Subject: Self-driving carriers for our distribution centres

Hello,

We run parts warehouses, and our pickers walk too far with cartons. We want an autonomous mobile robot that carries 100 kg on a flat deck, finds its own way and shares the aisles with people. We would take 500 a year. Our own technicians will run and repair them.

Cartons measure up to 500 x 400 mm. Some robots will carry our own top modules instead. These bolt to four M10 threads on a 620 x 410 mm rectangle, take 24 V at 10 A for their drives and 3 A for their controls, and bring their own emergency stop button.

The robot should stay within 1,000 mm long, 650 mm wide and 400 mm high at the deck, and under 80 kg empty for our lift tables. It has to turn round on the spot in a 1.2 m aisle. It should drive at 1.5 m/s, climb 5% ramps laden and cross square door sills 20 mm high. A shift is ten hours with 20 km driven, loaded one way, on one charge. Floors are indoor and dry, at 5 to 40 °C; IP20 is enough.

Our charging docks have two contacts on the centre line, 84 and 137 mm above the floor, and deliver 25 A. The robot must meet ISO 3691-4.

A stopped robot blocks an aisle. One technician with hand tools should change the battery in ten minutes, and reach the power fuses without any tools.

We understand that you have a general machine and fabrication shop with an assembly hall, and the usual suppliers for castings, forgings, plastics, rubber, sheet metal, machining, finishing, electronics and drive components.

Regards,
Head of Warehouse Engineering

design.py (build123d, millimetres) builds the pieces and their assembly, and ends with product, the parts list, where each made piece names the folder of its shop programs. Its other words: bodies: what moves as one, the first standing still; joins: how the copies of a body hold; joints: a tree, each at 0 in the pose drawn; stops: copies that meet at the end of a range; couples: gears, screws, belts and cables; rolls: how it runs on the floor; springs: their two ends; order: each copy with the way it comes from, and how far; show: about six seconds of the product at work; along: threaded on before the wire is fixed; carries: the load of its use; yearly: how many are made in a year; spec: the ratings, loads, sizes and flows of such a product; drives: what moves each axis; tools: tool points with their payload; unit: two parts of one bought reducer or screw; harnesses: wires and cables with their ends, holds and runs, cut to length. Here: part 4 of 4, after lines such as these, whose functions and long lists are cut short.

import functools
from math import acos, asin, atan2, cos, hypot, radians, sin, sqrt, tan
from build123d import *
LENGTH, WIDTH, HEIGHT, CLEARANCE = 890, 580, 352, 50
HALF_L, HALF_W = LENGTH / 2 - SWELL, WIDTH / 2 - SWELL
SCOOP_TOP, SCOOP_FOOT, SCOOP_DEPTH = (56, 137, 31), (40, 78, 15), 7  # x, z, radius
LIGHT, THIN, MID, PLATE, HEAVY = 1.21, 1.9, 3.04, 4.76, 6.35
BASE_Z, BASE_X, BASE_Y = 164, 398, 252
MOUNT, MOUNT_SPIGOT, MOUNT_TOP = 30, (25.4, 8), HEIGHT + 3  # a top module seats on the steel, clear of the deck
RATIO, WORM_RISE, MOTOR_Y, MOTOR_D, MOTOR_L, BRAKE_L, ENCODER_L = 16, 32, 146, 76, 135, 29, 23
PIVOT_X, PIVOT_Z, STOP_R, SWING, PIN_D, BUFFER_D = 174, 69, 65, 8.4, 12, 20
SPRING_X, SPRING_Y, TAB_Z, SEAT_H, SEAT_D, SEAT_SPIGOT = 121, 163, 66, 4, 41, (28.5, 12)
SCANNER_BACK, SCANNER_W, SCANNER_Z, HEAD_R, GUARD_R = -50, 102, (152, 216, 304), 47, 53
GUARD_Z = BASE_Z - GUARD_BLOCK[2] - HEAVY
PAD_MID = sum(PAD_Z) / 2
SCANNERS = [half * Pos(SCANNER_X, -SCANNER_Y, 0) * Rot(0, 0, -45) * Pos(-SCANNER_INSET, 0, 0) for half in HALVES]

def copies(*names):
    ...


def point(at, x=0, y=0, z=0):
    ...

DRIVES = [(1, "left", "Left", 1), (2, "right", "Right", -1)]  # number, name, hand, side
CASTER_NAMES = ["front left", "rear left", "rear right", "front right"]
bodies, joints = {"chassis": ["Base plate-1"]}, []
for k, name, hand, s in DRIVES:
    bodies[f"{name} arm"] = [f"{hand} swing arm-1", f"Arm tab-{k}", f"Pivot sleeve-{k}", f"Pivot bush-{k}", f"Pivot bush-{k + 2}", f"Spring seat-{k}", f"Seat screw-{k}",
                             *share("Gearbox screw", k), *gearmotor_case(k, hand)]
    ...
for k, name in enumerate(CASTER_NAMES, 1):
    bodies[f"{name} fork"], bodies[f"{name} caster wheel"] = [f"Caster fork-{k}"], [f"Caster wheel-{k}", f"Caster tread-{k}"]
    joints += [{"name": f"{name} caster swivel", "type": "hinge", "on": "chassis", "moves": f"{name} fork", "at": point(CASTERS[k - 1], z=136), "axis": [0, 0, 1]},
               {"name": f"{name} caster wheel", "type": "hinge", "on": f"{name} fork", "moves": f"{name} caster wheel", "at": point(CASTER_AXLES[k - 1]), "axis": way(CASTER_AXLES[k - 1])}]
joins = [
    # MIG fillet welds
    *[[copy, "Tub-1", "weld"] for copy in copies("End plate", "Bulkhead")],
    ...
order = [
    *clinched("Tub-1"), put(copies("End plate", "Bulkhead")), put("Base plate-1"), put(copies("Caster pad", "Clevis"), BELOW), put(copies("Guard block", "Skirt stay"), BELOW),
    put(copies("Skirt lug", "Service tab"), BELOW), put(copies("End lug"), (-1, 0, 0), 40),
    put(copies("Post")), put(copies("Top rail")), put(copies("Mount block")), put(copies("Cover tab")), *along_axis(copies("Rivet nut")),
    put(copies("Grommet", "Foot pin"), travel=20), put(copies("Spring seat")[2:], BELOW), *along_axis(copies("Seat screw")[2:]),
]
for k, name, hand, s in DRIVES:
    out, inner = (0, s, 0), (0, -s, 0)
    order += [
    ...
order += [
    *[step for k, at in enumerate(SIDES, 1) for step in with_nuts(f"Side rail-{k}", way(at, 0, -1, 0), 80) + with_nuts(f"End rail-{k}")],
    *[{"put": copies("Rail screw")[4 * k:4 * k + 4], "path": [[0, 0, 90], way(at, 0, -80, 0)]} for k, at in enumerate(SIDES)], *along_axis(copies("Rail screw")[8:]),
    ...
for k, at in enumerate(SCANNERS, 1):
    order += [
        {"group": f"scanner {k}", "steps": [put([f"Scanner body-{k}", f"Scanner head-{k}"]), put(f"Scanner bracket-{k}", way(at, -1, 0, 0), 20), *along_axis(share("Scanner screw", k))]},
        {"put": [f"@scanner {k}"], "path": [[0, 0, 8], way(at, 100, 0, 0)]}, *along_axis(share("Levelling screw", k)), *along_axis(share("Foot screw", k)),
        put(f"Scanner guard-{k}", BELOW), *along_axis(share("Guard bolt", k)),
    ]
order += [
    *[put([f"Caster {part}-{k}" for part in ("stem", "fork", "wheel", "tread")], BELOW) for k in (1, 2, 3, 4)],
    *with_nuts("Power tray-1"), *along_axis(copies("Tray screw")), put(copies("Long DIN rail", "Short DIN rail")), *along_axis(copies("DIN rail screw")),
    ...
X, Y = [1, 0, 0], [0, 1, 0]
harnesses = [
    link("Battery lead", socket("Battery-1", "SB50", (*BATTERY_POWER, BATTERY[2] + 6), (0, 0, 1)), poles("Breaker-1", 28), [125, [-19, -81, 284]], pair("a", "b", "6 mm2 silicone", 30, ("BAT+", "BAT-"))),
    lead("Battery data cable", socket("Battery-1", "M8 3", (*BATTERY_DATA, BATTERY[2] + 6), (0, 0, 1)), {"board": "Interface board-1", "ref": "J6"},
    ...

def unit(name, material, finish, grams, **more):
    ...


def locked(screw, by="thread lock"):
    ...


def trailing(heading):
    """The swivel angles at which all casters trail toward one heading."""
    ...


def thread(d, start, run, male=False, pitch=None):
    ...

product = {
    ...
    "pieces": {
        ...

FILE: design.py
        "Peg grommet": unit("rubber grommet for a 6.4 mm hole, 6.4 x 3.6, 3 mm panel", "rubber EPDM", "black rubber", 0.3),
        "Tie mount": unit("self-adhesive cable tie mount 19 x 19", "PA6", "white plastic", 1),
        "Carton": unit("corrugated carton 525 x 400 x 520", "card", "#b08d5f card", 900, prop=True),
        "Bearer screw": locked("ISO7380 M5x16"),
        "Thumb screw": unit("knurled thumb screw M5 x 16, high head, with nylon locking patch", "steel C45", "zinc steel", 16, threads=[thread(5, (0, 0, 0), (0, 0, -16), True)]),
        "Seat screw": locked("ISO4762 M6x16"),
        "Gearbox screw": locked("ISO4762 M6x16"),
        "Rim screw": locked("ISO7380 M5x12"),
        "Hub screw": locked("ISO7380 M6x16"),
        "Rail screw": locked("ISO7380 M4x8"),
        "Corner bracket screw": locked("ISO7380 M4x8"),
        "Scanner screw": locked("ISO7380 M5x12"),
        "Foot screw": locked("ISO4762 M6x20"),
        "Levelling screw": locked("ISO4026 M5x8"),
        "Guard bolt": locked("ISO7380 M6x16"),
        "Sonar bracket screw": locked("ISO7380 M4x8"),
        "Sonar screw": locked("ISO7380 M3x8", "nylon patch"),
        "Camera bracket screw": locked("ISO7380 M4x6"),
        "Front camera screw": locked("ISO7380 M3x6"),
        "Rear camera screw": locked("ISO7380 M3x10"),
        "Block screw": locked("ISO4762 M4x25"),
        "Pad screw": locked("ISO4762 M5x35"),
        "Strap screw": locked("ISO7380 M5x10", "nylon patch"),
        "Tray screw": locked("ISO7380 M4x8"),
        "Disconnect screw": locked("ISO7380 M4x8", "nylon patch"),
        "Hood screw": locked("ISO7380 M4x6"),
        "DIN rail screw": locked("ISO7380 M4x6"),
        "Unit screw": locked("ISO7380 M4x10"),
        "Computer screw": locked("ISO7380 M4x8"),
        "Speaker screw": locked("ISO7380 M4x8", "nylon patch"),
        "Board screw": locked("ISO7380 M3x6"),
        "Panel screw": locked("ISO7380 M5x16"),
        "Clinch nut": {"bought": "CLINCH M4"},
        "Standoff washer": {"bought": "DIN137 M4"},
        "Pin clip": {"bought": "DIN6799 9"},
    },
    "bodies": bodies,
    "joins": joins,
    "joints": joints,
    "stops": [{"joint": f"{name} suspension", "at": end, "between": [f"{hand} swing arm-1", f"Stop buffer-{k}"]} for k, name, hand, _ in DRIVES for end in (-SWING, SWING)],
    "couples": [{"follows": f"{name} rotor", "drive": f"{name} wheel", "ratio": RATIO, "between": [f"Motor rotor-{k}", f"Output shaft-{k}"], "unit": True} for k, name, _, _ in DRIVES],  # the rotor drives the wheel
    "springs": [{"copy": f"Suspension spring-{k}", "from": [f"{name} arm", [SPRING_X, s * SPRING_Y, TAB_Z + SEAT_H]], "to": ["chassis", [SPRING_X, s * SPRING_Y, BASE_Z - SEAT_H]]} for k, name, _, s in DRIVES],
    "drives": [{"joint": f"{name} wheel", "by": [f"Motor stator-{k}", f"Motor rotor-{k}"], "rated": 8, "peak": 18, "speed": 1375, "brake": True} for k, name, _, _ in DRIVES],
    "rolls": {"along": [1, 0, 0], "wheels": [[f"{name} wheel", f"Tyre-{k}"] for k, name, _, _ in DRIVES] + [[f"{name} caster wheel", f"Caster tread-{k}"] for k, name in enumerate(CASTER_NAMES, 1)]},
    "tools": [{"on": "Top cover-1", "at": [0, 0, HEIGHT], "payload_kg": 100}],
    "carries": [{"on": copies("Deck bearer"), "newtons": 1000}],  # the load stands on the top cover, which passes it to the bearers
    "harnesses": harnesses,
    "order": order,
    "show": [{"move": {"roll": -70, **trailing(0)}, "seconds": 0.4},
             {"move": {"roll": -500}, "seconds": 1.5},
             {"move": {"roll": -400, **trailing(180)}, "seconds": 1.1},
             {"move": {"roll": -220, "left suspension": SWING}, "seconds": 0.7},
             {"move": {"roll": -40, "left suspension": 0, "right suspension": SWING}, "seconds": 0.7},
             {"move": {"roll": 140, "right suspension": 0}, "seconds": 0.7},
             {"move": {"roll": 300}, "seconds": 0.9}],
    # A shift is 10 h with 20 km driven, laden one way. Controls and sensors at their full ratings and the lights in one colour take 67 W at the battery (670 Wh),
    # contactors and brakes 7 W for the 4 h of driving (28 Wh), and rolling 24 N at 60% (220 Wh): 92 W in the mean. Never stopping and always laden, it runs 9 h and 48 km.
    "spec": {"size": [LENGTH, WIDTH, MOUNT_TOP], "grams": 70000, "volts": 24, "watts": 96, "run_hours": 10, "ip": 20, "celsius": [5, 40],
             # a hand's full force on guard and skirts, and the drive's peak torque
             "loads": [{"on": "Scanner guard-1", "newtons": 250, "way": [0, 0, -1], "at": point(SCANNERS[0], GUARD_R - 3, 0, GUARD_Z + HEAVY)},
                       {"on": "Side skirt-1", "newtons": 250, "way": Y, "at": [0, -HALF_W, 70]},
                       {"on": "Rear skirt-1", "newtons": 250, "way": X, "at": [SCOOP_DEPTH - HALF_L, SCOOP_TOP[0], PAD_MID]}, {"joint": "left wheel", "newton_metres": 18}],
             "mates": [[copy, "M10"] for copy in copies("Mount block")]},
}
